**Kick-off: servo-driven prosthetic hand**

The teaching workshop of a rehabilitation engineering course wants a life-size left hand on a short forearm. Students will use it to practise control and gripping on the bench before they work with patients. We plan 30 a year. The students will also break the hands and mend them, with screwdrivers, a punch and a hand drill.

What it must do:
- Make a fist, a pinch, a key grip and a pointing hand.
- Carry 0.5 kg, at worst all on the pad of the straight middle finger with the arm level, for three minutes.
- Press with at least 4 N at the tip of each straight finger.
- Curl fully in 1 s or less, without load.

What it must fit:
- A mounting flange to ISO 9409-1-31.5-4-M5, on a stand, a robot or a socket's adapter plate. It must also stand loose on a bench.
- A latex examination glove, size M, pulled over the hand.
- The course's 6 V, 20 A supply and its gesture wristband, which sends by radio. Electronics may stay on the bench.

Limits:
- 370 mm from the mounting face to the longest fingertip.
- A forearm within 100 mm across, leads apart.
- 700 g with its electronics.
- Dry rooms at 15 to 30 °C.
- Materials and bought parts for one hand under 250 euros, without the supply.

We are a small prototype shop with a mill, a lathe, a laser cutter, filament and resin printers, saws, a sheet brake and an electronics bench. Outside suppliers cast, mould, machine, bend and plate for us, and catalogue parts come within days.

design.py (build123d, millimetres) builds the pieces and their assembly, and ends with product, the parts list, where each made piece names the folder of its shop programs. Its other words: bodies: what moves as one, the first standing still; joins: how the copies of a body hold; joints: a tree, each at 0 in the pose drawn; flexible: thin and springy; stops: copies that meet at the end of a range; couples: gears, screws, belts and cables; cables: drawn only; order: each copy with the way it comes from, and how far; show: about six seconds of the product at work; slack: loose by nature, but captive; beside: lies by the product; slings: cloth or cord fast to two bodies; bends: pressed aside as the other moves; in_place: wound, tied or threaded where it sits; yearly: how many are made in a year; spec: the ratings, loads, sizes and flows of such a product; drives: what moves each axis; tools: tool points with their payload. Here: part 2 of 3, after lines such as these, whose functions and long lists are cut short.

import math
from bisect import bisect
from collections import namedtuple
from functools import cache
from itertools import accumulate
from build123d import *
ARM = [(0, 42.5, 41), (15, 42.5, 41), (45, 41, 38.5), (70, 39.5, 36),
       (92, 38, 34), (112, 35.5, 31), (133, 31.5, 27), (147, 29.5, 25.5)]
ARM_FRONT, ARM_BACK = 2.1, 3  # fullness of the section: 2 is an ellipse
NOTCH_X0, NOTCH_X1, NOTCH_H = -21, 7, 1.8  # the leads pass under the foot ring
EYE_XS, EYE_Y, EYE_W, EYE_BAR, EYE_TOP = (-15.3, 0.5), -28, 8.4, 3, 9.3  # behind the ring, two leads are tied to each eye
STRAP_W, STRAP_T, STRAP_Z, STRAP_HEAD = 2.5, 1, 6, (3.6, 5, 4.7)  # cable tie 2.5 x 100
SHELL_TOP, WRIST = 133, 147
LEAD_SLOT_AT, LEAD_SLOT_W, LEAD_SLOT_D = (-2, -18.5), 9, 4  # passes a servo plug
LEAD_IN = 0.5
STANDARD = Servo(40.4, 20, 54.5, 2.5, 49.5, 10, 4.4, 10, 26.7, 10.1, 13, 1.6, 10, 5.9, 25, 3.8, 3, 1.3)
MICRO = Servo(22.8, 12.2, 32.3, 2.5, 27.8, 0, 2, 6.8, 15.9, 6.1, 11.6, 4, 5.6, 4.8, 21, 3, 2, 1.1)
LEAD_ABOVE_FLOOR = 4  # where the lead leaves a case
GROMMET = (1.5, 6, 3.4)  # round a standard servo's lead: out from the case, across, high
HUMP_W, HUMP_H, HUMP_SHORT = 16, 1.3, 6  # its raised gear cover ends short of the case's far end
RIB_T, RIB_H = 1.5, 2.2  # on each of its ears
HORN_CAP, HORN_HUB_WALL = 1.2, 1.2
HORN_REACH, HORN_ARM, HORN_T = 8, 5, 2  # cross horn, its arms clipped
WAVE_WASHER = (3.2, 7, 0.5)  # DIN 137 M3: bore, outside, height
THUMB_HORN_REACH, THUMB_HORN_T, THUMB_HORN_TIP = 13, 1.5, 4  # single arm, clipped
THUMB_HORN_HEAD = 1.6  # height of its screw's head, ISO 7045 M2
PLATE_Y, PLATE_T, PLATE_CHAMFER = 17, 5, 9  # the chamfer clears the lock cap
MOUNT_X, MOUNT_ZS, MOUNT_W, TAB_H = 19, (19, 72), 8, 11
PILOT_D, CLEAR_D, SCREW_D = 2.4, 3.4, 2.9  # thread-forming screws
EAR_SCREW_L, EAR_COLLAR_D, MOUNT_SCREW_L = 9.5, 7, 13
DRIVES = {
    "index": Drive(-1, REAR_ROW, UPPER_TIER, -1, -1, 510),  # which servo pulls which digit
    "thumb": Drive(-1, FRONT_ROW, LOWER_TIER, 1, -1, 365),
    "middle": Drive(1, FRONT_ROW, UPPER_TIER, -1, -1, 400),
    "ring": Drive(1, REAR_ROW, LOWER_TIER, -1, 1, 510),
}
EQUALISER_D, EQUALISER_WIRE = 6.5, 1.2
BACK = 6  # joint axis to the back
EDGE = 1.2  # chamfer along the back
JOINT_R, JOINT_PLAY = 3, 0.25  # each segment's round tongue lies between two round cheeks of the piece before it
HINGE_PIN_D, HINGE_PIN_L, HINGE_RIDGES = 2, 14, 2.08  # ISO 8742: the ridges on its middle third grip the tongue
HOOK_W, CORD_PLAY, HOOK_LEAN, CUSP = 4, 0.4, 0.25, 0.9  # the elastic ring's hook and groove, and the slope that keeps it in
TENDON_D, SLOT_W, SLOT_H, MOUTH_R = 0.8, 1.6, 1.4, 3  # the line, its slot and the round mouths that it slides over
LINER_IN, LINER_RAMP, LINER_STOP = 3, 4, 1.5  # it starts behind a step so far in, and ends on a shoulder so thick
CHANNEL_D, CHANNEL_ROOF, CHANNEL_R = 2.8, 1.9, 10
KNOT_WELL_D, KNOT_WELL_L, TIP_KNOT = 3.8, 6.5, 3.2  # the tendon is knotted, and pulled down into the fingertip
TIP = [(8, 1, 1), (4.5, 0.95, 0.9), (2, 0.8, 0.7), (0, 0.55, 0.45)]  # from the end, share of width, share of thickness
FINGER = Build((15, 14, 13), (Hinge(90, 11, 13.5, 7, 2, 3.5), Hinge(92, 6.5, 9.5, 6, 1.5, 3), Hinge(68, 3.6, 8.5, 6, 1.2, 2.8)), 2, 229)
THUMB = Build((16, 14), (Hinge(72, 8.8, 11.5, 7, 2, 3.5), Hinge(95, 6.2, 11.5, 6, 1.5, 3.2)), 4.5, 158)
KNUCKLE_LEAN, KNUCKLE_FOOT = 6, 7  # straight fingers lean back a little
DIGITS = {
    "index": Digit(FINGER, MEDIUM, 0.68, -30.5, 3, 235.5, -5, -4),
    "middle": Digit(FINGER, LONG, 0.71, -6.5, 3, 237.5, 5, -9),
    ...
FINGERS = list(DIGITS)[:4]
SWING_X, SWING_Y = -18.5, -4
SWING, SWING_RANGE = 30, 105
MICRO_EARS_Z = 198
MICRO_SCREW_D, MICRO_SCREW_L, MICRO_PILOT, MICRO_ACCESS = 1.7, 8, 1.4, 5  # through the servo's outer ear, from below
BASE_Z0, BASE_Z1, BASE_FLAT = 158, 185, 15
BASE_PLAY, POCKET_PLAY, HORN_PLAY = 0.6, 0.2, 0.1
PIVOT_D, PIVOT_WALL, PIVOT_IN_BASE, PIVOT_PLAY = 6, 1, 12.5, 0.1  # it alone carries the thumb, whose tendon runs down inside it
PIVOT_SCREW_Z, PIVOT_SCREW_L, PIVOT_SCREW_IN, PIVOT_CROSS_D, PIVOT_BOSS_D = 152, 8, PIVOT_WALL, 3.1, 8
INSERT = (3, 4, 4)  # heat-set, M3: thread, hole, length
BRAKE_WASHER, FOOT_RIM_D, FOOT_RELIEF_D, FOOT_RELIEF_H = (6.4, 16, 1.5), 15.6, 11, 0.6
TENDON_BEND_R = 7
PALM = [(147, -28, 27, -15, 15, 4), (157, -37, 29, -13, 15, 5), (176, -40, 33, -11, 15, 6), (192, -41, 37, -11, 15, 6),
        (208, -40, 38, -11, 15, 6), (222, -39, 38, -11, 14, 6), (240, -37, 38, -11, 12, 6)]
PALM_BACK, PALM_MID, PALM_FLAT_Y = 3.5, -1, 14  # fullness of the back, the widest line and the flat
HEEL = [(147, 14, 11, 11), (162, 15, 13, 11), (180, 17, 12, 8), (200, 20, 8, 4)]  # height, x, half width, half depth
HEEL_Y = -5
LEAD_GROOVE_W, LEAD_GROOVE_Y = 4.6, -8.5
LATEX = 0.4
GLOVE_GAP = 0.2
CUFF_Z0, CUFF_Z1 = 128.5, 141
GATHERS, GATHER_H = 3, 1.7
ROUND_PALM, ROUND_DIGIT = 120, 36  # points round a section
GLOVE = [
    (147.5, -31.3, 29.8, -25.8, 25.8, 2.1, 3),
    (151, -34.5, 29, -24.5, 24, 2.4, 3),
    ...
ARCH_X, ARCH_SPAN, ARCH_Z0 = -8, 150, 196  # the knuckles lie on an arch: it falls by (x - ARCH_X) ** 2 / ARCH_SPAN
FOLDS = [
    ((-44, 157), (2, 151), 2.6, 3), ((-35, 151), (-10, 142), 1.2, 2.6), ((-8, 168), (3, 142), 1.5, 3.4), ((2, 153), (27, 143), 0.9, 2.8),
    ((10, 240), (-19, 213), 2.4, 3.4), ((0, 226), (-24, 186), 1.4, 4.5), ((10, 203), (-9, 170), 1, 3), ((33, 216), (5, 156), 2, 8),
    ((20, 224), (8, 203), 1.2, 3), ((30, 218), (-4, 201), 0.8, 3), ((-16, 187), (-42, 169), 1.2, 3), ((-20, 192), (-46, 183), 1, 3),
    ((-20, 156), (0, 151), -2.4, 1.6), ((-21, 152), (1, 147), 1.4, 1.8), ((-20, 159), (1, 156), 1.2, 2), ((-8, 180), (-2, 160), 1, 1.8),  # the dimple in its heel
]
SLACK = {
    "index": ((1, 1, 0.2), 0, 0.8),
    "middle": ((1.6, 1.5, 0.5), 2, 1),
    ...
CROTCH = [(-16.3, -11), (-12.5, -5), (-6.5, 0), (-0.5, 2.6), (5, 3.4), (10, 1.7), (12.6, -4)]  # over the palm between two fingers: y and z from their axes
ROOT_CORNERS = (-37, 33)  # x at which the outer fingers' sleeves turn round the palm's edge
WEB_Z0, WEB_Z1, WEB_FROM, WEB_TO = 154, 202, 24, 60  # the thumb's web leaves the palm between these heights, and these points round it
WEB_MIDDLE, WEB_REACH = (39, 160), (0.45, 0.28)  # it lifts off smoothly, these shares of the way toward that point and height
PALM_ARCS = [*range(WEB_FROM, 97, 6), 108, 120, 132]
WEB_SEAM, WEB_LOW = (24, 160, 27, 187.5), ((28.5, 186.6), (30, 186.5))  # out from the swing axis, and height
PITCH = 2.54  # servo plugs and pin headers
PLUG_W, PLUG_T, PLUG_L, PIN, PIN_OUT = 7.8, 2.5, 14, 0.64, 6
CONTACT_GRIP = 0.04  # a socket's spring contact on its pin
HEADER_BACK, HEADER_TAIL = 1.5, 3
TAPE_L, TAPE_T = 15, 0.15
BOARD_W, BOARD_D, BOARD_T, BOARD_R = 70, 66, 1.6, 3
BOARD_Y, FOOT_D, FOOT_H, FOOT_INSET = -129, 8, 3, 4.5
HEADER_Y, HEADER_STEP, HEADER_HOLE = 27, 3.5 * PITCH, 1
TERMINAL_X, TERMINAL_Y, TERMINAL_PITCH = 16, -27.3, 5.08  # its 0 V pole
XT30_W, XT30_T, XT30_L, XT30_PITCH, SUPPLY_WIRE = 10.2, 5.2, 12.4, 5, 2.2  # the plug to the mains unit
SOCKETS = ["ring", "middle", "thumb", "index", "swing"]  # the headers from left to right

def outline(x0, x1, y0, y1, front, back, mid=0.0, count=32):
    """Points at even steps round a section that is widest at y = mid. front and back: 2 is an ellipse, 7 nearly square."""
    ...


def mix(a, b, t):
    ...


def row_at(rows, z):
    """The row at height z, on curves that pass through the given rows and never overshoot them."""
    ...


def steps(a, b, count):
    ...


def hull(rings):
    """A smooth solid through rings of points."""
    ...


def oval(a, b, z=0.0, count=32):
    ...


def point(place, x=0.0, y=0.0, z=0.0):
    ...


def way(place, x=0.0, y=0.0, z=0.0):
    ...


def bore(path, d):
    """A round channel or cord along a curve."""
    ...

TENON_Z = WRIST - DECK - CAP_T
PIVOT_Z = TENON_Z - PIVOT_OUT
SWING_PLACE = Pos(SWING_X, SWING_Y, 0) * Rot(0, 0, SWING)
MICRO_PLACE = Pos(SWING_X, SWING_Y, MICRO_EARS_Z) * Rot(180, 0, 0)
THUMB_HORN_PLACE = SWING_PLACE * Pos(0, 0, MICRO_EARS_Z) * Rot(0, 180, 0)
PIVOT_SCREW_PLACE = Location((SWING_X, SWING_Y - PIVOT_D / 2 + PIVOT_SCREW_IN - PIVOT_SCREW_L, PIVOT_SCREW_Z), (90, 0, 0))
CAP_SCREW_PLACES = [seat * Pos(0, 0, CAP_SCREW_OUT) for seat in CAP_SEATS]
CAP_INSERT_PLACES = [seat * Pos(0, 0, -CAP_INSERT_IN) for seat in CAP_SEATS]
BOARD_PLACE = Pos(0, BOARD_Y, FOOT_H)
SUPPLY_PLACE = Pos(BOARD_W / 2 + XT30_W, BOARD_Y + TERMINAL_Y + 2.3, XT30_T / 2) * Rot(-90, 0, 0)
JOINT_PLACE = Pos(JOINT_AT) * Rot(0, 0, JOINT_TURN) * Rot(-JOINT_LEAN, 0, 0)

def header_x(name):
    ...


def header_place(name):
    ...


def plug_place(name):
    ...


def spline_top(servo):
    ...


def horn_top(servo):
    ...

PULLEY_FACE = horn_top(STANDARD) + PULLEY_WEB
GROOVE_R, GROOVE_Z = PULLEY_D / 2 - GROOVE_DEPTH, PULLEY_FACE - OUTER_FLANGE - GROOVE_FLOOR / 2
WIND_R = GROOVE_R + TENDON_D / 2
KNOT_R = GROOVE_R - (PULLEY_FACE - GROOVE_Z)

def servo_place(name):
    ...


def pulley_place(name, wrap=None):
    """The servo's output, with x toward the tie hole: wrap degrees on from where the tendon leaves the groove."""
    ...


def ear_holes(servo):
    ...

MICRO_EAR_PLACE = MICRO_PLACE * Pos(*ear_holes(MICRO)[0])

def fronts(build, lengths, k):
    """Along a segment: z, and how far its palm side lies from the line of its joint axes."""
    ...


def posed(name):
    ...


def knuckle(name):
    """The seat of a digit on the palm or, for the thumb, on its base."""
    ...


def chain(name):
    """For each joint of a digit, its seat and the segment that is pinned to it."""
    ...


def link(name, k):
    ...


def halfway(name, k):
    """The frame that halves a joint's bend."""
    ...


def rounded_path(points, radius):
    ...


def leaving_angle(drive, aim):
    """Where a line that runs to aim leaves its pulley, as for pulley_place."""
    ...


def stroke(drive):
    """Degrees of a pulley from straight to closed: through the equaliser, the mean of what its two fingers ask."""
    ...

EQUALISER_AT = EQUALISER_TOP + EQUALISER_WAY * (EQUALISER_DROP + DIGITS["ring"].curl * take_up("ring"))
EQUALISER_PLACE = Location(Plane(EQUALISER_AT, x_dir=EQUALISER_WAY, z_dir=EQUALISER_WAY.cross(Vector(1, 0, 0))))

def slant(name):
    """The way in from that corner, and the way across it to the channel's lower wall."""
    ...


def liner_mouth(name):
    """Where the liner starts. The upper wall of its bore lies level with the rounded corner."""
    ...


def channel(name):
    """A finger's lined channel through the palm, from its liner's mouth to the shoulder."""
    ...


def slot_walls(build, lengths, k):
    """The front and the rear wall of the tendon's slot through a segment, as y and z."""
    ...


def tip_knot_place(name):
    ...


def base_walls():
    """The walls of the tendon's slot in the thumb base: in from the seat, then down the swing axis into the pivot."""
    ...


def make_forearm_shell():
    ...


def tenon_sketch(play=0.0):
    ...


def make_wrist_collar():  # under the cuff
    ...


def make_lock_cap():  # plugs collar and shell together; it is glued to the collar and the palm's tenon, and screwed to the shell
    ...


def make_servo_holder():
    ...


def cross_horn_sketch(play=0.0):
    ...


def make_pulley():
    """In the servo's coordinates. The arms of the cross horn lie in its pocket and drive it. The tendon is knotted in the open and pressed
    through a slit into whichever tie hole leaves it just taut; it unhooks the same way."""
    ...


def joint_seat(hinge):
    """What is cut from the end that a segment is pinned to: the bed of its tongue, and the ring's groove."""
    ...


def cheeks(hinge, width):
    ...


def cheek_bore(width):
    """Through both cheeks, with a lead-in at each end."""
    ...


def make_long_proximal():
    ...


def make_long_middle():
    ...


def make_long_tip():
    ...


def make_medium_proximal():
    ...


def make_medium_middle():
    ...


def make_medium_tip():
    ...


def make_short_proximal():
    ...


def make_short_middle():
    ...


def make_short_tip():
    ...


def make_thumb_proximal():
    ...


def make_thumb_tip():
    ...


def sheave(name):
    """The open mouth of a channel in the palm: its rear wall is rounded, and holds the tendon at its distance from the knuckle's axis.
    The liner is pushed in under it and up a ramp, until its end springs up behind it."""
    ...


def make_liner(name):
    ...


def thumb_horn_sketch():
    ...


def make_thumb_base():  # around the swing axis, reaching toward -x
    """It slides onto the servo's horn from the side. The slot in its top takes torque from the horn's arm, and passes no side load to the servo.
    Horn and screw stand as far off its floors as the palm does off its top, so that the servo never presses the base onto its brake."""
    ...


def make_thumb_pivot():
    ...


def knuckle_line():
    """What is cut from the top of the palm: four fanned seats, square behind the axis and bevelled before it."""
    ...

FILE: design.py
def make_palm():  # under the glove
    rows = [row_at(PALM, z) for z in steps(PALM[0][0], PALM[-1][0], 10)]
    middle, deep = SWING_X + MICRO.axis - MICRO.length / 2, SWING_Y + MICRO.width / 2 + POCKET_PLAY
    lead_z, room = MICRO_EARS_Z + MICRO.down - LEAD_ABOVE_FLOOR, THUMB.widths[0] / 2 + BASE_PLAY
    with BuildPart() as palm:
        add(hull([[(x, y, z) for x, y in outline(x0, x1, y0, y1, full, PALM_BACK, PALM_MID, 48)] for z, x0, x1, y0, y1, full in rows]))
        for z, x, a, b in HEEL:
            with BuildSketch(Plane.XY.offset(z)):
                with Locations((x, HEEL_Y)):
                    Ellipse(a, b, rotation=180)
        loft()
        for name in (FINGERS[0], FINGERS[-1]):  # the outer knuckles stand beyond the palm's rounded edge
            with BuildSketch(Plane(knuckle(name)).offset(1)):
                RectangleRounded(FINGER.widths[0], 2 * BACK, EDGE)
            extrude(amount=-KNUCKLE_FOOT - 1)
        add(knuckle_line(), mode=Mode.SUBTRACT)
        split(bisect_by=Plane.XZ.offset(-PALM_FLAT_Y), keep=Keep.TOP)
        extrude(Plane.XY.offset(TENON_Z) * tenon_sketch(), amount=WRIST - TENON_Z)
        chamfer(palm.faces().sort_by(Axis.Z)[0].edges(), LEAD_IN)
        for name in FINGERS:
            hinge = DIGITS[name].build.hinges[0]
            for cut in (joint_seat(hinge), sheave(name)):
                add(knuckle(name) * cut, mode=Mode.SUBTRACT)
            add(knuckle(name) * cheeks(hinge, FINGER.widths[0]))
            add(knuckle(name) * cheek_bore(FINGER.widths[0]), mode=Mode.SUBTRACT)
        with Locations(PIVOT_SCREW_PLACE):
            Cylinder(PIVOT_BOSS_D / 2, INSERT[2], align=(Align.CENTER, Align.CENTER, Align.MAX))
            Cylinder(PIVOT_BOSS_D / 2 - 0.5, 2, align=(Align.CENTER, Align.CENTER, Align.MIN), mode=Mode.SUBTRACT)  # spot face
        with BuildSketch(Plane.XZ.offset(-deep)):  # pocket for the micro servo, its ears and its collar
            with Locations((middle, MICRO_EARS_Z + (MICRO.down - MICRO.up) / 2)):
                Rectangle(MICRO.length + 2 * POCKET_PLAY, MICRO.up + MICRO.down + 2 * POCKET_PLAY)
            with Locations((middle - 2, MICRO_EARS_Z)):
                Rectangle(MICRO.ears + 2 * POCKET_PLAY + 4, MICRO.ear_t + POCKET_PLAY, align=(Align.CENTER, Align.MAX))
            with Locations((SWING_X + MICRO.axis + POCKET_PLAY, BASE_Z1)):
                Rectangle(MICRO.boss + MICRO.gear, MICRO_EARS_Z - BASE_Z1, align=(Align.MAX, Align.MIN))
        extrude(amount=25, mode=Mode.SUBTRACT)
        with BuildSketch(Plane.XZ.offset(-PALM[3][3] - 1.5)):  # lead-in
            with Locations((middle, MICRO_EARS_Z + (MICRO.down - MICRO.up) / 2)):
                Rectangle(MICRO.length, MICRO.up + MICRO.down)
        extrude(amount=3, taper=-30, mode=Mode.SUBTRACT)
        with BuildSketch(Plane.XY.offset(BASE_Z0 - BRAKE_WASHER[2])) as bay:  # the thumb base swings here
            with Locations((SWING_X + room, SWING_Y + room)):
                Rectangle(50, 40, align=Align.MAX)
            fillet(bay.vertices().group_by(Axis.Y)[-1].sort_by(Axis.X)[-1], room - 2)
            with Locations(Location((SWING_X, SWING_Y), SWING_RANGE)):  # its side meets this wall, which takes the load off the servo
                Rectangle(30, THUMB.widths[0], align=(Align.MAX, Align.CENTER))
        extrude(amount=BASE_Z1 - BASE_Z0 + BRAKE_WASHER[2] + BASE_PLAY, mode=Mode.SUBTRACT)
        with BuildSketch(Plane.XY.offset(MICRO_EARS_Z - MICRO.ear_t)):  # way in for the ear's screw and its driver
            with Locations((point(MICRO_EAR_PLACE).X, SWING_Y)):
                Circle(MICRO_ACCESS / 2)
                Rectangle(10, MICRO_ACCESS, align=(Align.MAX, Align.CENTER))
                Rectangle(MICRO_ACCESS, 10, align=(Align.CENTER, Align.MAX))
                Rectangle(10, 10, align=Align.MAX)
        extrude(amount=WRIST - MICRO_EARS_Z + MICRO.ear_t, mode=Mode.SUBTRACT)
        with Locations(MICRO_EAR_PLACE):
            Cylinder(MICRO_PILOT / 2, MICRO_SCREW_L - MICRO.ear_t + 1.5, align=(Align.CENTER, Align.CENTER, Align.MAX), mode=Mode.SUBTRACT)
        with Locations((SWING_X, SWING_Y + 2, lead_z)):  # the servo's lead rises here, and runs down the groove
            Box(LEAD_SLOT_AT[0] - SWING_X + LEAD_GROOVE_W / 2, 20, 6, align=(Align.MIN, Align.MAX, Align.CENTER), mode=Mode.SUBTRACT)
        with BuildSketch(Plane.YZ.offset(LEAD_SLOT_AT[0])):
            Polygon((LEAD_GROOVE_Y, lead_z), (-20, lead_z), (-20, WRIST + 1), (-15.5, WRIST + 1), (LEAD_GROOVE_Y, WRIST + 20), align=None)
        extrude(amount=LEAD_GROOVE_W / 2, both=True, mode=Mode.SUBTRACT)
        for name in FINGERS:
            add(bore(channel(name), CHANNEL_D), mode=Mode.SUBTRACT)
            for run in channel(name).edges().filter_by(GeomType.LINE)[1:]:  # a pointed roof, so that the straight runs print without support
                with BuildSketch(Plane(run @ 0.01, x_dir=(run % 0).cross(Vector(0, 1, 0)), z_dir=run % 0)):
                    with Locations((0, CHANNEL_ROOF / 2)):
                        Rectangle(CHANNEL_ROOF / math.sqrt(2), CHANNEL_ROOF / math.sqrt(2), rotation=45)
                extrude(amount=0.98 * run.length, mode=Mode.SUBTRACT)
            with BuildSketch(Plane(channel(name) @ 1, z_dir=channel(name) % 1, x_dir=(channel(name) % 1).cross(Vector(0, 1, 0)))):
                Rectangle(SLOT_W, SLOT_W)  # only the tendon passes the shoulder
            extrude(amount=2 * LINER_STOP, mode=Mode.SUBTRACT)
        with Locations(Location((SWING_X, SWING_Y, TENON_Z), (180, 0, 0))):
            CounterSinkHole((PIVOT_D + PIVOT_PLAY) / 2, PIVOT_D / 2 + LEAD_IN, BASE_Z0 - TENON_Z, counter_sink_angle=90)
        with Locations(PIVOT_SCREW_PLACE):
            CounterSinkHole(INSERT[1] / 2, INSERT[1] / 2 + 0.3, INSERT[2] + 1, counter_sink_angle=90)
            Cylinder(CLEAR_D / 2, PIVOT_SCREW_L + 1, align=(Align.CENTER, Align.CENTER, Align.MAX), mode=Mode.SUBTRACT)
    return palm.part


def make_controller_board():  # it lies on the bench, where the leads end
    with BuildPart() as board:
        with BuildSketch():
            RectangleRounded(BOARD_W, BOARD_D, BOARD_R)
            with Locations(*[(header_x(name) + k * PITCH, HEADER_Y) for name in SOCKETS for k in (-1, 0, 1)]):
                Circle(HEADER_HOLE / 2, mode=Mode.SUBTRACT)
        extrude(amount=BOARD_T)
    return board.part


# The glove is one skin, drawn in a length for each joint so that it can fold there
# Each length is lofted through rings. A ring is a list of arcs, and an arc a list of points.
def curve(points):
    return Edge.make_spline([Vector(p) for p in points], parameters=steps(0, 1, len(points) - 1))


def arcs(points, breaks):
    twice = [*points, *points]
    return [twice[a : b + 1] for a, b in zip(breaks, [*breaks[1:], breaks[0] + len(points)])]


def respaced(arc, count):
    line = curve(arc)
    return [tuple(line @ t) for t in steps(0, 1, count)]


def blend(a, b, t):
    return [[mix(p, q, t) for p, q in zip(u, v)] for u, v in zip(a, b)]


def bulged(arc, by):
    inner = [tuple(Vector(p) + by * math.sqrt(math.sin(math.pi * n / (len(arc) - 1)))) for n, p in enumerate(arc[1:-1], 1)]
    return [arc[0], *inner, arc[-1]]


def bands(rings):
    curves = [[curve(arc) for arc in ring] for ring in rings]
    return [Face.make_surface_from_curves(a, b) for low, high in zip(curves, curves[1:]) for a, b in zip(low, high)]


def sleeve(rings_of, closed=False):
    """A thin wall between the rings of its outside and those of its inside."""
    outside, inside = rings_of(LATEX), rings_of(0)
    ends = [Face(Wire([curve(arc) for arc in rings[-1]])) for rings in (outside, inside)] if closed else bands([outside[-1], inside[-1]])
    return Solid(Shell(bands(outside[::-1] + inside) + ends))


def folded(x, y, z):
    """A point of the palm side, lifted by the folds that pass it."""
    height = 0.0
    for (x0, z0), (x1, z1), high, wide in FOLDS:
        length = math.dist((x0, z0), (x1, z1))
        along = ((x - x0) * (x1 - x0) + (z - z0) * (z1 - z0)) / length**2
        off = ((x - x0) * (z1 - z0) - (z - z0) * (x1 - x0)) / length
        if 0 < along < 1:
            height += high * math.sin(math.pi * along) * math.exp(-((off / wide) ** 2))
    return x, y - height * min(max(-y - 3, 0) / 6, 1), z


@cache
def palm_points(z, skin):
    _, a, b = row_at(ARM, CUFF_Z1)
    _, x0, x1, y0, y1, front, back = row_at([(CUFF_Z1, -a - GLOVE_GAP, a + GLOVE_GAP, -b - GLOVE_GAP, b + GLOVE_GAP, ARM_FRONT, ARM_BACK), *GLOVE], z)
    arch, mid = max(z - ARCH_Z0, 0) / (GLOVE[-1][0] - ARCH_Z0), PALM_MID * min((z - CUFF_Z1) / 20, 1)
    return [(x, y, z - arch * (x - ARCH_X) ** 2 / ARCH_SPAN) for x, y in outline(x0 - skin, x1 + skin, y0 - skin, y1 + skin, front, back, mid, ROUND_PALM)]


def palm_point(k, z, skin):
    points = palm_points(z, skin)
    return mix(points[int(k)], points[int(k) + 1], k % 1)


def make_glove_cuff():
    """It lies on the collar in gathers that wander round the wrist."""

    def rings_of(skin):
        rings = []
        for share in steps(0, 1, 24):
            z, a, b = row_at(ARM, CUFF_Z0 + share * (CUFF_Z1 - CUFF_Z0))
            swell, points = math.sin(math.pi * min(0.12 + 1.1 * share, 1)) ** 0.8, []
            for k, (x, y, _) in enumerate(oval(a + GLOVE_GAP + skin, b + GLOVE_GAP + skin, z, ROUND_PALM)):
                wave = math.cos(2.5 * math.pi * GATHERS * share + 1.8 * math.sin(k * 6 * math.pi / ROUND_PALM) - 1.5)
                out = 1 + GATHER_H * swell * (0.82 + 0.18 * wave) / math.hypot(x, y)
                points.append((x * out, y * out, z))
            rings.append(arcs(points, PALM_ARCS))
        return rings

    return sleeve(rings_of)


def sleeve_ring(back, front, across, half, full=2.0, pleat=0.0, bow=0.0):
    """Round a digit, from a point behind it to one before it: the flat back, a side, the pad, the other side."""
    depth, inward, points = (front - back).length, (front - back).normalized(), []
    for x, y in outline(-half, half, -depth, 0, full, 6.5, -0.53 * depth, ROUND_DIGIT):
        ridge = pleat * math.exp(-(((x - half / 4) / 1.8) ** 2)) * (y > -depth / 5)
        points.append(tuple(back + across * x - inward * (y + ridge) + inward.cross(across) * bow * math.sin(math.pi * -y / depth)))
    return arcs(points[-4:] + points[:-4], (0, 8, 18, 26))


@cache
def digit_rings(name, skin):
    """For each joint of a digit, the rings from the middle of one segment to the middle of the next."""
    d, (beside, beyond, pleat), across = DIGITS[name], SLACK[name], way(link(name, 0), x=1)
    out, thickness, last = GLOVE_GAP + skin, BACK + d.build.hinges[-1].front, len(d.lengths) - 1
    halves = [width / 2 + out for width in d.build.widths]
    creases = [(hinge.front + out) * math.tan(math.radians(angle / 2)) + 1.2 for hinge, angle in zip(d.build.hinges, posed(name))]

    def ring(k, z_back, z_front, wide=0.0, high=0.0, deep=0.0, on=None, **more):
        place, (_, (z0, near), (z1, far), _) = on or link(name, k), fronts(d.build, d.lengths, k)
        front = near + (far - near) * min(max((z_front - z0) / (z1 - z0), 0), 1) if far < near else near
        return sleeve_ring(point(place, 0, BACK + out + high, z_back), point(place, 0, -front - out - deep, z_front), across, halves[k] + wide, **more)

    def web(r, z):
        return point(SWING_PLACE, -r, 0, z)

    if name == "thumb":
        r0, z0, r1, z1 = WEB_SEAM
        rings = [sleeve_ring(web(r0, z0 - skin), web(r1, z1 + skin), across, halves[0] + 1.2, 2.6)]
        for end, (r, z) in zip(chain(name)[0], WEB_LOW):
            rings.append(sleeve_ring(point(end, 0, BACK + out + 0.2, 0), web(r, z + skin), across, halves[0] + 0.8, 2.4))
    else:
        rings = [
            ring(0, 1.2, -creases[0], 0.9, 0.5, 2, on=knuckle(name), full=2.8, bow=4.5),
            ring(0, -0.2, creases[0] + 2, 0.5 + beside[0] / 2, 0.2, 0.8, full=2.5),
        ]
    lengths = []
    for k, length in enumerate(d.lengths[:last]):
        middle, loose = (creases[k] + length - creases[k + 1]) / 2 + (1.5 if k == 0 else 0), beside[k]
        lengths.append([*rings, ring(k, middle, middle, loose, 0.15, 0.4 + loose / 2, full=2.2, pleat=pleat / 2)])
        rings = [
            lengths[-1][-1],
            ring(k, (middle + length) / 2, (middle + length - creases[k + 1]) / 2, loose * (0.8 + 0.3 * (k == 0)), 0.1, 0.4 + loose / 2, full=2.2, pleat=pleat / 3),
            ring(k, length + 0.2, length - creases[k + 1], 0.2 + loose * (k == 0), deep=0.3),
            ring(k + 1, -0.2, creases[k + 1], 0.2 + loose * (k == 0) + halves[k] - halves[k + 1], deep=0.3),  # over the cheeks
        ]
    length, loose, nail = d.lengths[last], beside[last], d.build.nail
    for short, wide, thick in TIP:
        z = length - short + (0.6 * beyond + 0.6 * out) * (1 - short / TIP[0][0]) ** 2
        pucker = beyond / 2 * (short == TIP[1][0])  # a sleeve that is too long folds across the nail
        sizes = d.build.widths[last] / 2 * (wide - 1) + loose * wide + 0.2, pucker - max(nail - short - 0.5, 0), thickness * (thick - 1) + loose + 0.25
        rings.append(ring(last, z, max(z, creases[last] + 1.5), *sizes, full=2.1, pleat=pleat * (short > nail - 0.1)))
    z = length + beyond + out + 0.3
    rings.append(ring(last, z, z, 2.2 - d.build.widths[last] / 2, -nail - 1, thickness * (TIP[-1][2] - 1) - 1.2))
    return [*lengths, rings]


def root_ring(name, skin):
    """Where a finger's sleeve leaves the palm: along its back and its front, and over the crotch to each neighbour."""
    i, top, half = FINGERS.index(name), GLOVE[-1][0], ROUND_PALM // 2
    rim, bare = [folded(*p) for p in palm_points(top, skin)], palm_points(top, 0)
    lanes = [ROOT_CORNERS[0], *((point(knuckle(a), z=-15).X + point(knuckle(b), z=-15).X) / 2 for a, b in zip(FINGERS, FINGERS[1:])), ROOT_CORNERS[1]]
    sides = range(-half // 2, half // 2), range(half // 2, 3 * half // 2)
    behind, before = ([min(side, key=lambda k: abs(bare[k][0] - x)) for x in lanes[i : i + 2]] for side in sides)

    def along(a, b):
        return [rim[k % ROUND_PALM] for k in range(a, a + (b - a) % ROUND_PALM + 1)]

    def crotch(other, side):
        lifted = [(y * (1 + skin / 15), z + skin * (z + 15) / 15) for y, z in CROTCH]
        over = [tuple((point(knuckle(name), 0, y, z) + point(knuckle(FINGERS[other]), 0, y, z)) / 2) for y, z in lifted]
        return [rim[before[side]], *over, rim[behind[side]]]

    thumb_side = crotch(i - 1, 0)[::-1] if i else along(behind[0], before[0])
    far_side = crotch(i + 1, 1) if name != FINGERS[-1] else along(before[1], behind[1])
    return [respaced(arc, count) for arc, count in zip((along(behind[1], behind[0]), thumb_side, along(before[0], before[1]), far_side), (8, 10, 8, 10))]


def make_glove_digit(name, k):
    def rings_of(skin):
        rings = digit_rings(name, skin)[k]
        if k or name == "thumb":
            return rings
        root = root_ring(name, skin)
        swells = [(0, 1.2), (-0.6, 0.6) if name == FINGERS[0] else (0, 1.8, 0.8), (0, 0), (0.6, 0.6) if name == FINGERS[-1] else (0, 1.8, 0.8)]  # over the knuckle
        return [root, [bulged(arc, way(knuckle(name), *swell)) for arc, swell in zip(blend(root, rings[0], 0.5), swells)], *rings]

    return sleeve(rings_of, closed=k == len(DIGITS[name].lengths) - 1)


def make_glove_palm():
    """From the cuff to the roots of the fingers, with the web that runs out to the thumb."""
    heights = steps(CUFF_Z1, WEB_Z0, 10)[:-1] + steps(WEB_Z0, WEB_Z1, 22)[:-1] + steps(WEB_Z1, GLOVE[-1][0], 10)
    low, high, wide = heights.index(WEB_Z0), heights.index(WEB_Z1), PALM_ARCS.index(WEB_TO)
    faces, rims = [], []
    for skin in (LATEX, 0):
        grid = [palm_points(z, skin) for z in heights]
        rings = [arcs([folded(*p) for p in points], PALM_ARCS) for points in grid]
        faces += bands([ring[wide:] for ring in rings]) + bands([ring[:wide] for ring in rings[: low + 1]]) + bands([ring[:wide] for ring in rings[high:]])
        columns, rows = range(WEB_FROM, WEB_TO + 1), range(low, high + 1)
        edges = [[(k, low) for k in columns], [(WEB_TO, j) for j in rows], [(k, high) for k in columns[::-1]], [(WEB_FROM, j) for j in rows[::-1]]]
        opening = [[grid[j][k] for k, j in edge] for edge in edges]
        lifting = [[palm_point(*(u + (v - u) * t for u, v, t in zip((k, heights[j]), WEB_MIDDLE, WEB_REACH)), skin) for k, j in edge] for edge in edges]
        seam = [respaced(arc, len(edge) - 1) for arc, edge in zip(digit_rings("thumb", skin)[0][0], edges)]
        web = []
        for t in steps(0, 1, 10):
            ring = [[mix(folded(*p), p, t**4) for p in arc] for arc in blend(blend(opening, lifting, t), blend(lifting, seam, t), t)]
            web.append([arc[i : i + step + 1] for arc, step in zip(ring, (6, 1, 6, 1)) for i in range(0, len(arc) - 1, step)])
        faces += bands(web)
        rims.append((rings[0], rings[-1], web[-1]))
    return Solid(Shell(faces + [face for pair in zip(*rims) for face in bands(pair)]))


# Bought parts.
def make_cord(name, k):
    """Each joint has a ring of elastic cord of its own as its return spring, hooked into the back of both pieces and running over the tongue.
    It is stretched by a fifth when straight and by two thirds when closed. A finger's three moments rise from 20, 15 and 8 to 58, 36 and 19 N mm, faster than
    the tendon's arms do. So the knuckle starts at a pull of 1.8 N, the others at 2.1 N, and all bend together until they close at about 3.4 N."""
    (seat, place), hinge = chain(name)[k], DIGITS[name].build.hinges[k]
    x, y = (HOOK_W + hinge.cord) / 2, JOINT_R + hinge.cord / 2
    with BuildPart() as cord:
        for side in (-1, 1):
            with BuildLine(mode=Mode.PRIVATE) as half:
                ThreePointArc(*(point(seat, side * x * math.sin(a), y, -hinge.hook - x * math.cos(a)) for a in steps(0, math.pi / 2, 2)))
                Line(point(seat, side * x, y, -hinge.hook), point(seat, side * x, y))
                ThreePointArc(*(point(frame, side * x, y) for frame in (seat, halfway(name, k), place)))
                Line(point(place, side * x, y), point(place, side * x, y, hinge.hook))
                ThreePointArc(*(point(place, side * x * math.cos(a), y, hinge.hook + x * math.sin(a)) for a in steps(0, math.pi / 2, 2)))
            add(bore(half.wire(), hinge.cord))
    return cord.part


def make_hinge_pin():
    """Along x, about its middle."""
    with BuildPart() as pin:
        Cylinder(HINGE_PIN_D / 2, HINGE_PIN_L, rotation=(0, 90, 0))
        chamfer(pin.edges().filter_by(GeomType.CIRCLE), 0.25)
        Cylinder(HINGE_RIDGES / 2, HINGE_PIN_L / 3, rotation=(0, 90, 0))
        with BuildSketch(Plane.YZ):
            with PolarLocations(HINGE_RIDGES / 2, 3, 30):
                Rectangle(0.35, 0.35, rotation=45)
        extrude(amount=HINGE_PIN_L / 6, both=True, mode=Mode.SUBTRACT)
    return pin.part


def make_equaliser():
    with BuildPart() as ring:
        Torus((EQUALISER_D - EQUALISER_WIRE) / 2, EQUALISER_WIRE / 2)
    return ring.part


def servo_case(servo):
    """The underside of the ears lies on z = 0, the output on the z axis; the lead leaves at +x."""
    middle, height = servo.axis - servo.length / 2, servo.up + servo.down
    with BuildPart() as case:
        with Locations((middle, 0, (servo.up - servo.down) / 2)):
            Box(servo.length, servo.width, height)
        fillet(case.edges().filter_by(Axis.Z), servo.width * 0.05)
        chamfer(case.faces().filter_by(Plane.XY).edges(), servo.width * 0.04)
        for z in (-0.03 * height, 0.2 * height - servo.down):  # seams between lid, middle and floor
            with BuildSketch(Plane.XY.offset(z)):
                with Locations((middle, 0)):
                    Rectangle(servo.length + 1, servo.width + 1)
                    RectangleRounded(servo.length - 0.6, servo.width - 0.6, servo.width * 0.05, mode=Mode.SUBTRACT)
            extrude(amount=-0.5, mode=Mode.SUBTRACT)
        with BuildSketch():
            with Locations((middle, 0)):
                RectangleRounded(servo.ears, servo.width * 0.93, servo.width * 0.08)
            with Locations(*ear_holes(servo)):
                Circle(servo.hole / 2, mode=Mode.SUBTRACT)
        extrude(amount=servo.ear_t)
        with BuildSketch(Plane.XY.offset(servo.up)):
            Circle(min(servo.boss, servo.width * 0.9) / 2)
            with Locations((-servo.boss / 2 - servo.gear * 0.15, 0)):
                Circle(servo.gear / 2)
        extrude(amount=servo.boss_h)
        if servo == STANDARD:
            with BuildSketch(Plane.XY.offset(servo.up)):  # the raised cover over the gears
                with Locations((servo.axis - 1, 0)):
                    RectangleRounded(servo.length - HUMP_SHORT - 1, HUMP_W, 6, align=(Align.MAX, Align.CENTER))
            extrude(amount=HUMP_H)
            with BuildSketch(Plane.XZ):  # a rib on each ear
                for u in (-1, 1):
                    root, tip = middle + u * (servo.length / 2 - 1), middle + u * (servo.ears / 2 - 0.5)
                    Polygon(*[(root, 1), (tip, 1), (tip, servo.ear_t + 0.4), (root, servo.ear_t + RIB_H)][::u], align=None)
            extrude(amount=RIB_T / 2, both=True)
            with BuildSketch(Plane.YZ.offset(servo.axis)):  # the lead's grommet
                with Locations((0, LEAD_ABOVE_FLOOR - servo.down)):
                    RectangleRounded(*GROMMET[1:], 0.8)
            extrude(amount=GROMMET[0], both=True)
        with Locations((0, 0, servo.up + servo.boss_h)):
            Hole(servo.spline / 2 + 0.2, 2)
        with Locations((middle, 0, -servo.down)):  # the heads of the four long screws that close the case
            with GridLocations(servo.length - servo.width * 0.2, servo.width * 0.8, 2, 2):
                Cylinder(servo.width * 0.14, servo.width * 0.28, mode=Mode.SUBTRACT)
                with Locations((0, 0, servo.width * 0.1)):
                    Cylinder(servo.width * 0.085, servo.width * 0.12)
        with Locations((servo.axis, 0, LEAD_ABOVE_FLOOR - servo.down)):
            Box(4, 3 * servo.wire + 0.6, servo.wire + 0.6, mode=Mode.SUBTRACT)
    return case.part


def spline_sketch(servo, play=0.0):
    with BuildSketch() as teeth:
        with BuildLine():
            Polyline(*[Vector(servo.spline / 2 + play - 0.25 * (k % 2), 0).rotate(Axis.Z, k * 180 / servo.teeth) for k in range(2 * servo.teeth)], close=True)
        make_face()
    return teeth.sketch


def servo_output(servo):
    low = servo.up + servo.boss_h
    with BuildPart() as output:
        with Locations((0, 0, low - 2)):
            Cylinder(servo.spline / 2 + 0.05, 2.4, align=(Align.CENTER, Align.CENTER, Align.MIN))
        extrude(Plane.XY.offset(low) * spline_sketch(servo), amount=servo.spline_h)
        with Locations((0, 0, spline_top(servo))):
            Hole(servo.screw / 2, servo.spline_h + 1.4)
    return output.part


def servo_horn(servo, plate, thickness):
    low = servo.up + servo.boss_h + 0.5
    with BuildPart() as horn:
        with Locations((0, 0, low)):
            Cylinder(servo.spline / 2 + HORN_HUB_WALL, horn_top(servo) - low, align=(Align.CENTER, Align.CENTER, Align.MIN))
        extrude(Plane.XY.offset(horn_top(servo)) * plate, amount=-thickness)
        extrude(Plane.XY.offset(low) * spline_sketch(servo, 0.02), amount=spline_top(servo) - low, mode=Mode.SUBTRACT)
        with Locations((0, 0, horn_top(servo))):
            Hole(servo.screw / 2 + 0.1)
    return horn.part


def make_cross_horn():
    with BuildSketch() as cross:
        add(cross_horn_sketch())
        with PolarLocations(0.8 * HORN_REACH, 4, start_angle=45):
            Circle(0.6, mode=Mode.SUBTRACT)
    return servo_horn(STANDARD, cross.sketch, HORN_T)


def make_thumb_horn():
    return servo_horn(MICRO, thumb_horn_sketch(), THUMB_HORN_T)


def pan_screw(d, length, head, high, pointed=False):
    """A cross-recessed pan-head screw; its shank points to -z."""
    tip, run = (0.1 * d, 0.8 * d) if pointed else (0.38 * d, 0.12 * d)
    with BuildPart() as screw:
        with BuildSketch(Plane.XZ):
            with BuildLine():
                Polyline((0.3 * head, high), (0, high), (0, -length), (tip, -length), (d / 2, run - length), (d / 2, 0), (head / 2, 0), (head / 2, 0.45 * high))
                RadiusArc((head / 2, 0.45 * high), (0.3 * head, high), -0.3 * head)
            make_face()
        revolve(axis=Axis.Z)
        with BuildSketch(Plane.XY.offset(high)):
            Rectangle(0.52 * head, 0.13 * head)
            Rectangle(0.13 * head, 0.52 * head)
        extrude(amount=-0.6 * high, mode=Mode.SUBTRACT)
    return screw.part


def make_ear_screw():
    """Its collar spans the 4.4 mm hole in a servo's ear."""
    with BuildPart() as screw:
        add(pan_screw(SCREW_D, EAR_SCREW_L, 5.5, 2.4, True))
        Cylinder(EAR_COLLAR_D / 2, 0.6, align=(Align.CENTER, Align.CENTER, Align.MIN))
    return screw.part


def washer(bore_d, outside, height):
    with BuildPart() as ring:
        with BuildSketch():
            Circle(outside / 2)
            Circle(bore_d / 2, mode=Mode.SUBTRACT)
        extrude(amount=height)
    return ring.part


def make_pivot_insert():
    thread, outside, length = INSERT
    with BuildPart() as insert:
        Cylinder(outside / 2, length, align=(Align.CENTER, Align.CENTER, Align.MAX))
        Hole(thread / 2)
    return insert.part


def knot(d, turns):
    """A stopper knot of several turns, pulled down on z = 0."""
    line = 0.36 * d
    with BuildPart() as stopper:
        with BuildSketch(Plane.XZ):
            with Locations(*[((d - line) / 2, line * (0.4 + 0.8 * k)) for k in range(turns)]):
                Circle(line / 2)
            Rectangle((d - line) / 2, line * 0.8 * turns, align=Align.MIN)
            Rectangle(2 * d, d, align=(Align.CENTER, Align.MAX), mode=Mode.SUBTRACT)
        revolve(axis=Axis.Z)
    return stopper.part


def make_cable_tie():
    """Closed round the bar of an eye and two flat leads. Its origin is on the bar's rear face."""
    deep = EYE_BAR + STANDARD.wire - 0.1
    with BuildPart() as tie:
        with BuildSketch():
            with Locations((0, deep / 2 - EYE_BAR)):
                RectangleRounded(EYE_W + 2 * STRAP_T, deep + 2 * STRAP_T, STRAP_T)
                Rectangle(EYE_W, deep, mode=Mode.SUBTRACT)
        extrude(amount=STRAP_W / 2, both=True)
        with Locations((EYE_W / 2 + STRAP_T / 2, deep / 2 - EYE_BAR, 0)):
            Box(*STRAP_HEAD, align=(Align.MIN, Align.CENTER, Align.CENTER))
    return tie.part


def plug_housing():
    """A three-way servo plug, 2.54 mm pitch, keyed by two chamfers. It mates at z = 0; the wires enter at the top."""
    with BuildPart() as housing:
        with BuildSketch() as section:
            Rectangle(PLUG_W, PLUG_T)
            chamfer(section.vertices().group_by(Axis.Y)[0], 0.5)
        extrude(amount=PLUG_L)
        with Locations((0, 0, PLUG_L)):
            with GridLocations(PITCH, 1, 3, 1):
                Box(1.7, 1.7, 6, mode=Mode.SUBTRACT)
        with Locations((0, -PLUG_T / 2, PLUG_L * 0.45)):
            with GridLocations(PITCH, 1, 3, 1):
                Box(1.4, 0.8, 3, mode=Mode.SUBTRACT)  # the contacts' latches
    return housing.part


def make_servo_plug():
    with BuildPart() as plug:
        add(plug_housing())
        with GridLocations(PITCH, 1, 3, 1):
            Box(PIN - CONTACT_GRIP, PIN, 2 * PIN_OUT + 1, mode=Mode.SUBTRACT)
    return plug.part


def make_extension_end():
    with BuildPart() as end:
        add(plug_housing())
        with GridLocations(PITCH, 1, 3, 1):
            Box(PIN, PIN, 2 * PIN_OUT)
    return end.part


def make_tape():
    with BuildPart() as tape:
        with BuildSketch():
            RectangleRounded(PLUG_W + 2 * TAPE_T, PLUG_T + 2 * TAPE_T, TAPE_T)
            Rectangle(PLUG_W, PLUG_T, mode=Mode.SUBTRACT)
        extrude(amount=TAPE_L / 2, both=True)
    return tape.part

def make_header():
    """An angled pin header 1x3 on the board's top, pointing to +y."""
    with BuildPart() as header:
        with Locations((0, HEADER_BACK, 0)):
            Box(3 * PITCH, PITCH, PITCH, align=(Align.CENTER, Align.MIN, Align.MIN))
        with Locations(*[(k * PITCH, -PIN / 2, PITCH / 2 + PIN / 2) for k in (-1, 0, 1)]):
            Box(PIN, PIN, HEADER_TAIL + PITCH / 2 + PIN / 2, align=(Align.CENTER, Align.MIN, Align.MAX))
            Box(PIN, PIN / 2 + HEADER_BACK + PITCH + PIN_OUT, PIN, align=(Align.CENTER, Align.MIN, Align.MAX))
    return header.part


def make_supply_plug():
    """An XT30 plug, keyed by its round side. The wires enter at z = 0."""
    with BuildPart() as plug:
        with BuildSketch() as section:
            Rectangle(XT30_W, XT30_T)
            fillet(section.vertices().group_by(Axis.X)[-1], 2.2)
        extrude(amount=XT30_L)
        with BuildSketch(Plane.XY.offset(XT30_L)):
            add(section.sketch_local)
            offset(amount=-0.6)
        extrude(amount=-6, mode=Mode.SUBTRACT)
        with Locations((0, 0, XT30_L - 1)):
            with GridLocations(XT30_PITCH, 1, 2, 1):
                Cylinder(1, 6, align=(Align.CENTER, Align.CENTER, Align.MAX))
        with GridLocations(XT30_PITCH, 1, 2, 1):
            Cylinder(SUPPLY_WIRE / 2 + 0.1, 6, mode=Mode.SUBTRACT)
    return plug.part


def make_foot():
    with BuildPart() as foot:
        Cone(FOOT_D / 2 - 0.65, FOOT_D / 2, FOOT_H, align=(Align.CENTER, Align.CENTER, Align.MAX))
    return foot.part


def ear_screw_places():
    return [servo_place(name) * Pos(x, y, STANDARD.ear_t) for name in DRIVES for x, y in ear_holes(STANDARD)]


if __name__ == "__main__":
    medium = make_medium_proximal(), make_medium_middle(), make_medium_tip()
    case, output, horn, pulley = servo_case(STANDARD), servo_output(STANDARD), make_cross_horn(), make_pulley()
    ear_screw, mount_screw, centre_screw = make_ear_screw(), pan_screw(SCREW_D, MOUNT_SCREW_L, 5.5, 2.4, True), pan_screw(3, 8, 5.6, 2.4)
    wave_washer, pulley_knot, tip_knot, cable_tie = washer(*WAVE_WASHER), knot(4.4, 2), knot(TIP_KNOT, 3), make_cable_tie()
    plug, header, foot, hinge_pin = make_servo_plug(), make_header(), make_foot(), make_hinge_pin()
    cap_insert = make_pivot_insert()
    assembly = Compound(children=[
        make_forearm_shell(),  # Forearm shell-1
        make_servo_holder(),  # Servo holder-1
        make_wrist_collar(),  # Wrist collar-1
        make_lock_cap(),  # Lock cap-1
        make_palm(),  # Palm-1
        *[place * cap_insert for place in CAP_INSERT_PLACES],  # Cap insert
        *[place * centre_screw for place in CAP_SCREW_PLACES],  # Cap screw
        *[servo_place(name) * case for name in ("index", "thumb", "middle")],  # Servo case
        servo_place("ring") * case,  # Shared servo case-1
        *[pulley_place(name) * output for name in ("index", "thumb", "middle")],  # Servo output
        pulley_place("ring") * output,  # Shared servo output-1
        *[pulley_place(name) * horn for name in DRIVES],  # Cross horn
        *[pulley_place(name) * pulley for name in DRIVES],  # Pulley
        *[pulley_place(name) * Pos(0, 0, PULLEY_FACE) * wave_washer for name in DRIVES],  # Wave washer
        *[pulley_place(name) * Pos(0, 0, PULLEY_FACE + WAVE_WASHER[2]) * centre_screw for name in DRIVES],  # Centre screw
        *[pulley_place(name) * Pos(KNOT_R, 0, PULLEY_FACE) * pulley_knot for name in ("index", "ring")],  # Knot
        *[pulley_place(name) * Pos(KNOT_R, 0, PULLEY_FACE) * pulley_knot for name in ("thumb", "middle")],  # Tie
        *[tip_knot_place(name) * tip_knot for name in DIGITS],  # Tip knot
        EQUALISER_PLACE * make_equaliser(),  # Equaliser-1
        *[place * ear_screw for place in ear_screw_places()],  # Ear screw
        *[Location((x, PLATE_Y, z), (90, 0, 0)) * mount_screw for x in (-MOUNT_X, MOUNT_X) for z in MOUNT_ZS],  # Holder screw
        *[Pos(x, EYE_Y, STRAP_Z) * cable_tie for x in EYE_XS],  # Cable tie
        MICRO_PLACE * servo_case(MICRO),  # Thumb servo case-1
        THUMB_HORN_PLACE * servo_output(MICRO),  # Thumb servo output-1
        THUMB_HORN_PLACE * make_thumb_horn(),  # Thumb horn-1
        THUMB_HORN_PLACE * Pos(0, 0, horn_top(MICRO)) * pan_screw(2, 5, 4, THUMB_HORN_HEAD),  # Thumb horn screw-1
        SWING_PLACE * make_thumb_base(),  # Thumb base-1
        MICRO_EAR_PLACE * Pos(0, 0, MICRO.ear_t) * pan_screw(MICRO_SCREW_D, MICRO_SCREW_L, 3.2, 1.4, True),  # Thumb servo screw-1
        Pos(SWING_X, SWING_Y, PIVOT_Z) * make_thumb_pivot(),  # Thumb pivot-1
        PIVOT_SCREW_PLACE * make_pivot_insert(),  # Pivot insert-1
        PIVOT_SCREW_PLACE * pan_screw(3, PIVOT_SCREW_L, 5.6, 2.4),  # Pivot screw-1
        Pos(SWING_X, SWING_Y, BASE_Z0 - BRAKE_WASHER[2]) * washer(*BRAKE_WASHER),  # Thrust washer-1
        link("thumb", 0) * make_thumb_proximal(),  # Thumb proximal-1
        link("thumb", 1) * make_thumb_tip(),  # Thumb tip-1
        *[link(name, 0) * medium[0] for name in ("index", "ring")],  # Medium proximal
        *[link(name, 1) * medium[1] for name in ("index", "ring")],  # Medium middle
        *[link(name, 2) * medium[2] for name in ("index", "ring")],  # Medium tip
        link("middle", 0) * make_long_proximal(),  # Long proximal-1
        link("middle", 1) * make_long_middle(),  # Long middle-1
        link("middle", 2) * make_long_tip(),  # Long tip-1
        link("little", 0) * make_short_proximal(),  # Short proximal-1
        link("little", 1) * make_short_middle(),  # Short middle-1
        link("little", 2) * make_short_tip(),  # Short tip-1
        *[place * hinge_pin for name in DIGITS for _, place in chain(name)],  # Hinge pin
        make_liner("index"),  # Liner index-1
        make_liner("middle"),  # Liner middle-1
        make_liner("ring"),  # Liner ring-1
        make_liner("little"),  # Liner little-1
        make_cord("index", 0),  # Cord index MCP-1
        make_cord("index", 1),  # Cord index PIP-1
        make_cord("index", 2),  # Cord index DIP-1
        make_cord("middle", 0),  # Cord middle MCP-1
        make_cord("middle", 1),  # Cord middle PIP-1
        make_cord("middle", 2),  # Cord middle DIP-1
        make_cord("ring", 0),  # Cord ring MCP-1
        make_cord("ring", 1),  # Cord ring PIP-1
        make_cord("ring", 2),  # Cord ring DIP-1
        make_cord("little", 0),  # Cord little MCP-1
        make_cord("little", 1),  # Cord little PIP-1
        make_cord("little", 2),  # Cord little DIP-1
        make_cord("thumb", 0),  # Cord thumb MCP-1
        make_cord("thumb", 1),  # Cord thumb IP-1
        make_glove_cuff(),  # Glove cuff-1
        make_glove_palm(),  # Glove palm-1
        make_glove_digit("index", 0),  # Glove index MCP-1
        make_glove_digit("index", 1),  # Glove index PIP-1
        make_glove_digit("index", 2),  # Glove index DIP-1
        make_glove_digit("middle", 0),  # Glove middle MCP-1
        make_glove_digit("middle", 1),  # Glove middle PIP-1
        make_glove_digit("middle", 2),  # Glove middle DIP-1
        make_glove_digit("ring", 0),  # Glove ring MCP-1
        make_glove_digit("ring", 1),  # Glove ring PIP-1
        make_glove_digit("ring", 2),  # Glove ring DIP-1
        make_glove_digit("little", 0),  # Glove little MCP-1
        make_glove_digit("little", 1),  # Glove little PIP-1
        make_glove_digit("little", 2),  # Glove little DIP-1
        make_glove_digit("thumb", 0),  # Glove thumb MCP-1
        make_glove_digit("thumb", 1),  # Glove thumb IP-1
        JOINT_PLACE * plug,  # Thumb servo plug-1
        JOINT_PLACE * Rot(0, 180, 0) * make_extension_end(),  # Extension end-1
        JOINT_PLACE * make_tape(),  # Tape-1
        BOARD_PLACE * make_controller_board(),  # Controller board-1
        *[BOARD_PLACE * Pos(u * (BOARD_W / 2 - FOOT_INSET), v * (BOARD_D / 2 - FOOT_INSET)) * foot for u in (-1, 1) for v in (-1, 1)],  # Board foot
        *[header_place(name) * header for name in SOCKETS],  # Servo header
        *[plug_place(name) * plug for name in SOCKETS],  # Servo plug
        SUPPLY_PLACE * make_supply_plug(),  # Supply plug-1
    ])

SEGMENTS = {
    "index": ["Medium proximal-1", "Medium middle-1", "Medium tip-1"],
    "middle": ["Long proximal-1", "Long middle-1", "Long tip-1"],
    "ring": ["Medium proximal-2", "Medium middle-2", "Medium tip-2"],
    "little": ["Short proximal-1", "Short middle-1", "Short tip-1"],
    "thumb": ["Thumb proximal-1", "Thumb tip-1"],
}
KNOTS = {"index": "Knot-1", "thumb": "Tie-1", "middle": "Tie-2", "ring": "Knot-2"}
JOINTS = {**{name: [f"{name} MCP", f"{name} PIP", f"{name} DIP"] for name in FINGERS}, "thumb": ["thumb MCP", "thumb IP"]}
BODIES = {**{name: ["forearm", f"{name} proximal", f"{name} middle", f"{name} tip"] for name in FINGERS}, "thumb": ["thumb base", "thumb proximal", "thumb tip"]}
EVERY_JOINT = [(name, k, joint) for name in DIGITS for k, joint in enumerate(JOINTS[name])]
PINS = {joint: f"Hinge pin-{n}" for n, (*_, joint) in enumerate(EVERY_JOINT, 1)}
TIP_KNOTS = {name: f"Tip knot-{n}" for n, name in enumerate(DIGITS, 1)}
NUMBER = {name: k + 1 for k, name in enumerate(DRIVES)}
STANDARD_SERVO = "hobby servo standard 60 g, digital, 270 deg, 2 N m"
SHARED_SERVO = "hobby servo standard 60 g, digital, 270 deg, 3.5 N m"
MICRO_SERVO = "hobby servo micro 13 g, metal gears, 4.8 to 6 V, 0.18 N m"
SERVO_PLUG = {"bought": "servo plug, 3 ways, 2.54 mm, 3 A", "material": "pa6", "finish": "black plastic", "grams": 0.4}
ELASTIC = {"material": "rubber EPDM", "finish": "#e8e2cc rubber", "grams": 0.1}
BRAID = {"bought": "braided polyethylene fishing line 0.8 mm, 900 N, knotted", "material": "polyethylene cord", "grams": 0.03}
LATEX_GLOVE = {"bought": "latex examination glove, size M", "material": "rubber NR", "finish": "#e6e1d3 rubber"}
TIE, LINE, WIRES = "#c8e03c plastic", "#b4b3aa plastic", ("#5a2e1e plastic", "#c8321e plastic", "#e8962a plastic")


def cable(d, finish, stops):
    """stops: a body, a point and perhaps a direction. Without one, the cable passes on its way from the point before to the one after."""
    points = [Vector(stop[1]) for stop in stops]
    legs = [b - a for a, b in zip(points, points[1:])]
    ways = [(u / u.length**2 + v / v.length**2).normalized() for u, v in zip([legs[0], *legs], [*legs, legs[-1]])]
    return {"d": d, "finish": finish, "through": [[stop[0], p, (*stop[2:], w)[0]] for stop, p, w in zip(stops, points, ways)]}


def from_pulley(drive, aim):
    """From the knot on a pulley, round its groove, and straight on toward aim. A second turn lies beside the first."""
    wheel, d, tangent = f"{drive} pulley", DRIVES[drive], leaving_angle(drive, aim)

    def in_groove(body, angle):
        place = pulley_place(drive, angle)
        return body, point(place, WIND_R, 0, GROOVE_Z + TENDON_D * min((angle - tangent) / 360 - 0.5, 0.5)), way(place, y=d.side * d.leaves)

    stops = [(wheel, point(pulley_place(drive), r, 0, z)) for r, z in ((KNOT_R, PULLEY_FACE + 1.5), (KNOT_R, PULLEY_FACE), (GROOVE_R, GROOVE_Z))]
    wound = tangent + DIGITS[drive].curl * stroke(drive)
    stops += [in_groove(wheel, angle) for angle in steps(d.wrap, wound, math.ceil((d.wrap - wound) / 60))[1:]]
    stops += [in_groove("forearm", angle) for angle in steps(wound, tangent, 2)[1:]]
    return stops + [("forearm", mix(stops[-1][1], aim, t)) for t in (0.15, 0.5)]


def up_digit(name):
    """Along the front wall of each segment's slot, to the knot in the fingertip."""
    d, stops = DIGITS[name], []
    for k in range(len(d.lengths)):
        front, _ = slot_walls(d.build, d.lengths, k)
        ends = front[1], front[-1] if k == len(d.lengths) - 1 else front[-2]
        stops += [(BODIES[name][k + 1], point(link(name, k), 0, y + SLOT_H / 2, z)) for y, z, _ in (mix(*ends, t) for t in (0, 0.25, 0.75, 1))]
    return [*stops[:-1], (BODIES[name][-1], point(tip_knot_place(name), z=TIP_KNOT / 2))]


def up_palm(name):
    path, mouth = channel(name), liner_mouth(name) - slant(name)[0] * LINER_IN
    inside = [run @ t for run in path.order_edges() for t in steps(0, 1, max(2, round(run.length / 8)))[:-1]]
    return [("forearm", p) for p in (path @ 1 + (path % 1) * LINER_STOP, *inside[::-1], point(knuckle(name), 0, mouth.X, mouth.Y))]


def finger_tendon(name):
    return cable(TENDON_D, LINE, [*from_pulley(name, channel(name) @ 1), *up_palm(name), *up_digit(name)])


def thumb_tendon():
    """It runs up the swing axis, so the swing neither pulls nor slackens it."""
    mouth, (_, rear) = Vector(SWING_X, SWING_Y, PIVOT_Z), base_walls()
    slot = rounded_path([point(chain("thumb")[0][0], 0, p.X, p.Y) for p in rear[::-1]], TENDON_BEND_R)
    across = [(slot @ t, (slot % t).cross(way(link("thumb", 0), x=-1))) for t in steps(0.2, 0.85, 8)]
    stops = [("forearm", mouth + Vector(0, 0, z)) for z in (0, 4, 12)] + [("thumb base", p + out * SLOT_H / 2) for p, out in across]
    return cable(TENDON_D, LINE, [*from_pulley("thumb", mouth), *stops, *up_digit("thumb")])


def equalised_lines():
    """One line from the ring finger's tip through the equaliser to the little finger's, and one that is hitched to the equaliser and wound in."""
    hole = (EQUALISER_D - TENDON_D) / 2 - EQUALISER_WIRE
    loops = [[("equaliser", point(EQUALISER_PLACE, sense * (hole + 1 - math.cos(a)), 0, math.sin(a))) for a in steps(-2, 2, 4)] for sense in (-1, 1)]
    fingers = [[("forearm", mix(EQUALISER_AT, channel(name) @ 1, 0.5)), *up_palm(name), *up_digit(name)] for name in ("ring", "little")]
    return [cable(TENDON_D, LINE, [*fingers[0][::-1], *loops[0], *fingers[1]]), cable(TENDON_D, LINE, [*from_pulley("ring", EQUALISER_AT), *loops[1]])]


def loose_end(name, finish, body, points):
    return cable(TENDON_D, finish, [(f"{name} pulley", point(pulley_place(name), KNOT_R, 0, PULLEY_FACE + 1.5)), *((body, p) for p in points)])


def lead(start, route, end, wire, finishes=WIRES):
    """A flat three-wire lead. start and end: a place on its axis (z along it, x across) and the wires' pitch there.
    route: points, and the way across the lead at each."""
    (first, spread0), (last, spread1) = start, end
    stops = [(point(first, z=z), way(first, x=spread0)) for z in (-1, 1.5)]
    centres = [stops[-1][0], *(Vector(p) for p, _ in route), point(last, z=2)]
    for before, here, after, (_, across) in zip(centres, centres[1:], centres[2:], route):
        along = (after - before).normalized()
        stops.append((here, (Vector(across) - along * along.dot(Vector(across))).normalized() * wire))
    stops += [(point(last, z=z), way(last, x=spread1)) for z in (2, -2.5)]
    return [cable(wire, finish, [("forearm", p + across * k) for p, across in stops]) for k, finish in zip((-1, 0, 1), finishes)]


def from_servo(place, servo):
    return place * Location(Plane((servo.axis, 0, LEAD_ABOVE_FLOOR - servo.down), x_dir=(0, 1, 0), z_dir=(1, 0, 0))), servo.wire


def into_plug(place, sense=1):
    return place * Pos(0, 0, PLUG_L), sense * PITCH


def under_ring(name, across):
    """Down behind its eye, under the foot ring and along the bench to the controller, with half a twist if the lead lies face down."""
    k = SOCKETS.index(name)
    x, y, z = EYE_XS[k // 2] + (k % 2 - 0.5) * EYE_W / 2, EYE_Y + STANDARD.wire / 2, NOTCH_H / 2
    bend, ahead = STRAP_Z - STRAP_W / 2 - z, header_x(name) - x
    turn = [(x, y - bend * (1 - math.cos(a)), z + bend * (1 - math.sin(a))) for a in steps(0, math.pi / 2, 3)]
    flat = [(p, across) for p in ((x, y, STRAP_Z + STRAP_W), *turn, (x, -36, z), (x, -43, z))]
    twist = [RIGHT, RIGHT] if across == RIGHT else [(-1, 0, 2), (1, 0, 2)]
    return [*flat, ((x + 0.25 * ahead, -56, z + 2), twist[0]), ((x + 0.75 * ahead, -69, z + 3), twist[1])]


def supply_wire(pole, finish):
    """From the terminal (pole 0 is 0 V, pole 1 is +6 V) in a half circle to the plug."""
    start = point(BOARD_PLACE, TERMINAL_X + pole * TERMINAL_PITCH, TERMINAL_Y, BOARD_T + 3)
    end = point(SUPPLY_PLACE, (0.5 - pole) * XT30_PITCH, 0, 2)
    y, r = start.Y - 6, (end.X - start.X) / 2
    stops = [(start, FRONT), ((start.X, y, start.Z), FRONT), ((start.X + r, y - r, end.Z), RIGHT), ((end.X, y, end.Z), REAR), (end, REAR)]
    return cable(SUPPLY_WIRE, finish, [("forearm", *stop) for stop in stops])


RIGHT, LEFT, FRONT, REAR, UP, DOWN = (1, 0, 0), (-1, 0, 0), (0, -1, 0), (0, 1, 0), (0, 0, 1), (0, 0, -1)
ROUTES = {
    "middle": [((-13.9, -14.3, 75.8), FRONT), ((-18.3, -17.5, 72), (1, -2, 0)), ((-23.5, -25, 68.5), RIGHT), ((-26, -31, 57), RIGHT), ((-24, -31, 42), RIGHT),
               ((-17.5, -29, 28), RIGHT), ((-14, -27.3, 16), RIGHT), *under_ring("middle", RIGHT)],
    "thumb": [((13.7, -14, 68.8), FRONT), ((18, -15, 72.7), FRONT), ((23, -17.5, 71.5), FRONT), ((26, -21.5, 64), FRONT), ((24, -26, 50), (-1, -2, 0)),
              ((18, -28, 36), LEFT), ((9.5, -28, 23), LEFT), ((1.3, -27.3, 15), LEFT), *under_ring("thumb", LEFT)],
    "index": [((13.6, 6.4, 75.5), REAR), ((18.5, 3.8, 70), REAR), ((23, -3, 59), REAR), ((22.5, -13, 45), REAR), ((21.5, -24, 33), (1, 1, 0)),
              ((14, -28.5, 21.5), RIGHT), ((5.6, -27.3, 14), RIGHT), *under_ring("index", RIGHT)],
    "ring": [((-13.3, 6.1, 17.5), FRONT), ((-16.5, 1.5, 11.5), (1, -1, 0)), ((-18.7, -7, 10.3), RIGHT), ((-18.3, -16, 12), RIGHT), ((-17.7, -24, 12.6), RIGHT),
             *under_ring("ring", RIGHT)],
    "swing": [((-7, -5.5, 209.5), FRONT), ((-3.2, -9.2, 207.5), (-1, -1, 0)), ((-2, -9.9, 200), LEFT), ((-2, -9.6, 185), LEFT), ((-2, -9.8, 168), LEFT),
              ((-2, -14, 157), LEFT), ((-2, -18, 148), LEFT), ((-2, -18.5, 143.5), LEFT), ((-1.5, -18.5, 139), LEFT), ((4, -18, 135), DOWN),
              ((13, -16.5, 134), DOWN), ((22, -14.6, 130.7), DOWN), ((29, -11, 124.5), LEFT), ((33.5, -11.5, 113), LEFT), ((35, -12, 91), LEFT),
              ((33.5, -15, 59), LEFT), ((29.5, -20, 42), LEFT), ((22, -25.5, 32), LEFT)],
    "extension": [((10, -62, 3), (-2, 0, 1)), ((13, -69, 3.5), UP), ((16.5, -76, 5), (2, 0, 1))],
}
LOOSE_ENDS = [  # what is left of the lines beyond their knots
    ("middle", TIE, "middle pulley", [(30.3, -25, 81.5), (28.6, -26, 79.8), (29.8, -25.5, 78.6), (31.2, -24.7, 80.2), (29.8, -26.3, 80.8), (33, -24.5, 80.2)]),
    ("middle", TIE, "middle pulley", [(31.6, -23, 87.5), (31, -22.5, 91), (30.2, -21, 92.6), (32.5, -20, 92.8)]),
    ("thumb", TIE, "thumb pulley", [(-32, -24, 55), (-34.6, -23, 55.6), (-36, -22.5, 53.2), (-34.6, -23, 51), (-31.5, -24, 52.5)]),
    ("thumb", TIE, "forearm", [(-30.5, -21, 59), (-30, -15, 65.5), (-33, -10, 68.5), (-37, -7, 71)]),
    ("index", LINE, "forearm", [(-31.5, 9, 80.5), (-33.5, 5, 77.5), (-35.5, 2, 74)]),
    ("ring", LINE, "forearm", [(33.5, -2, 23.5), (36, -3, 18), (37.5, -4, 10)]),
    ("ring", LINE, "forearm", [(32, -2, 20), (30, -3, 15), (33, -5, 10.5), (36.5, -6, 8)]),
]
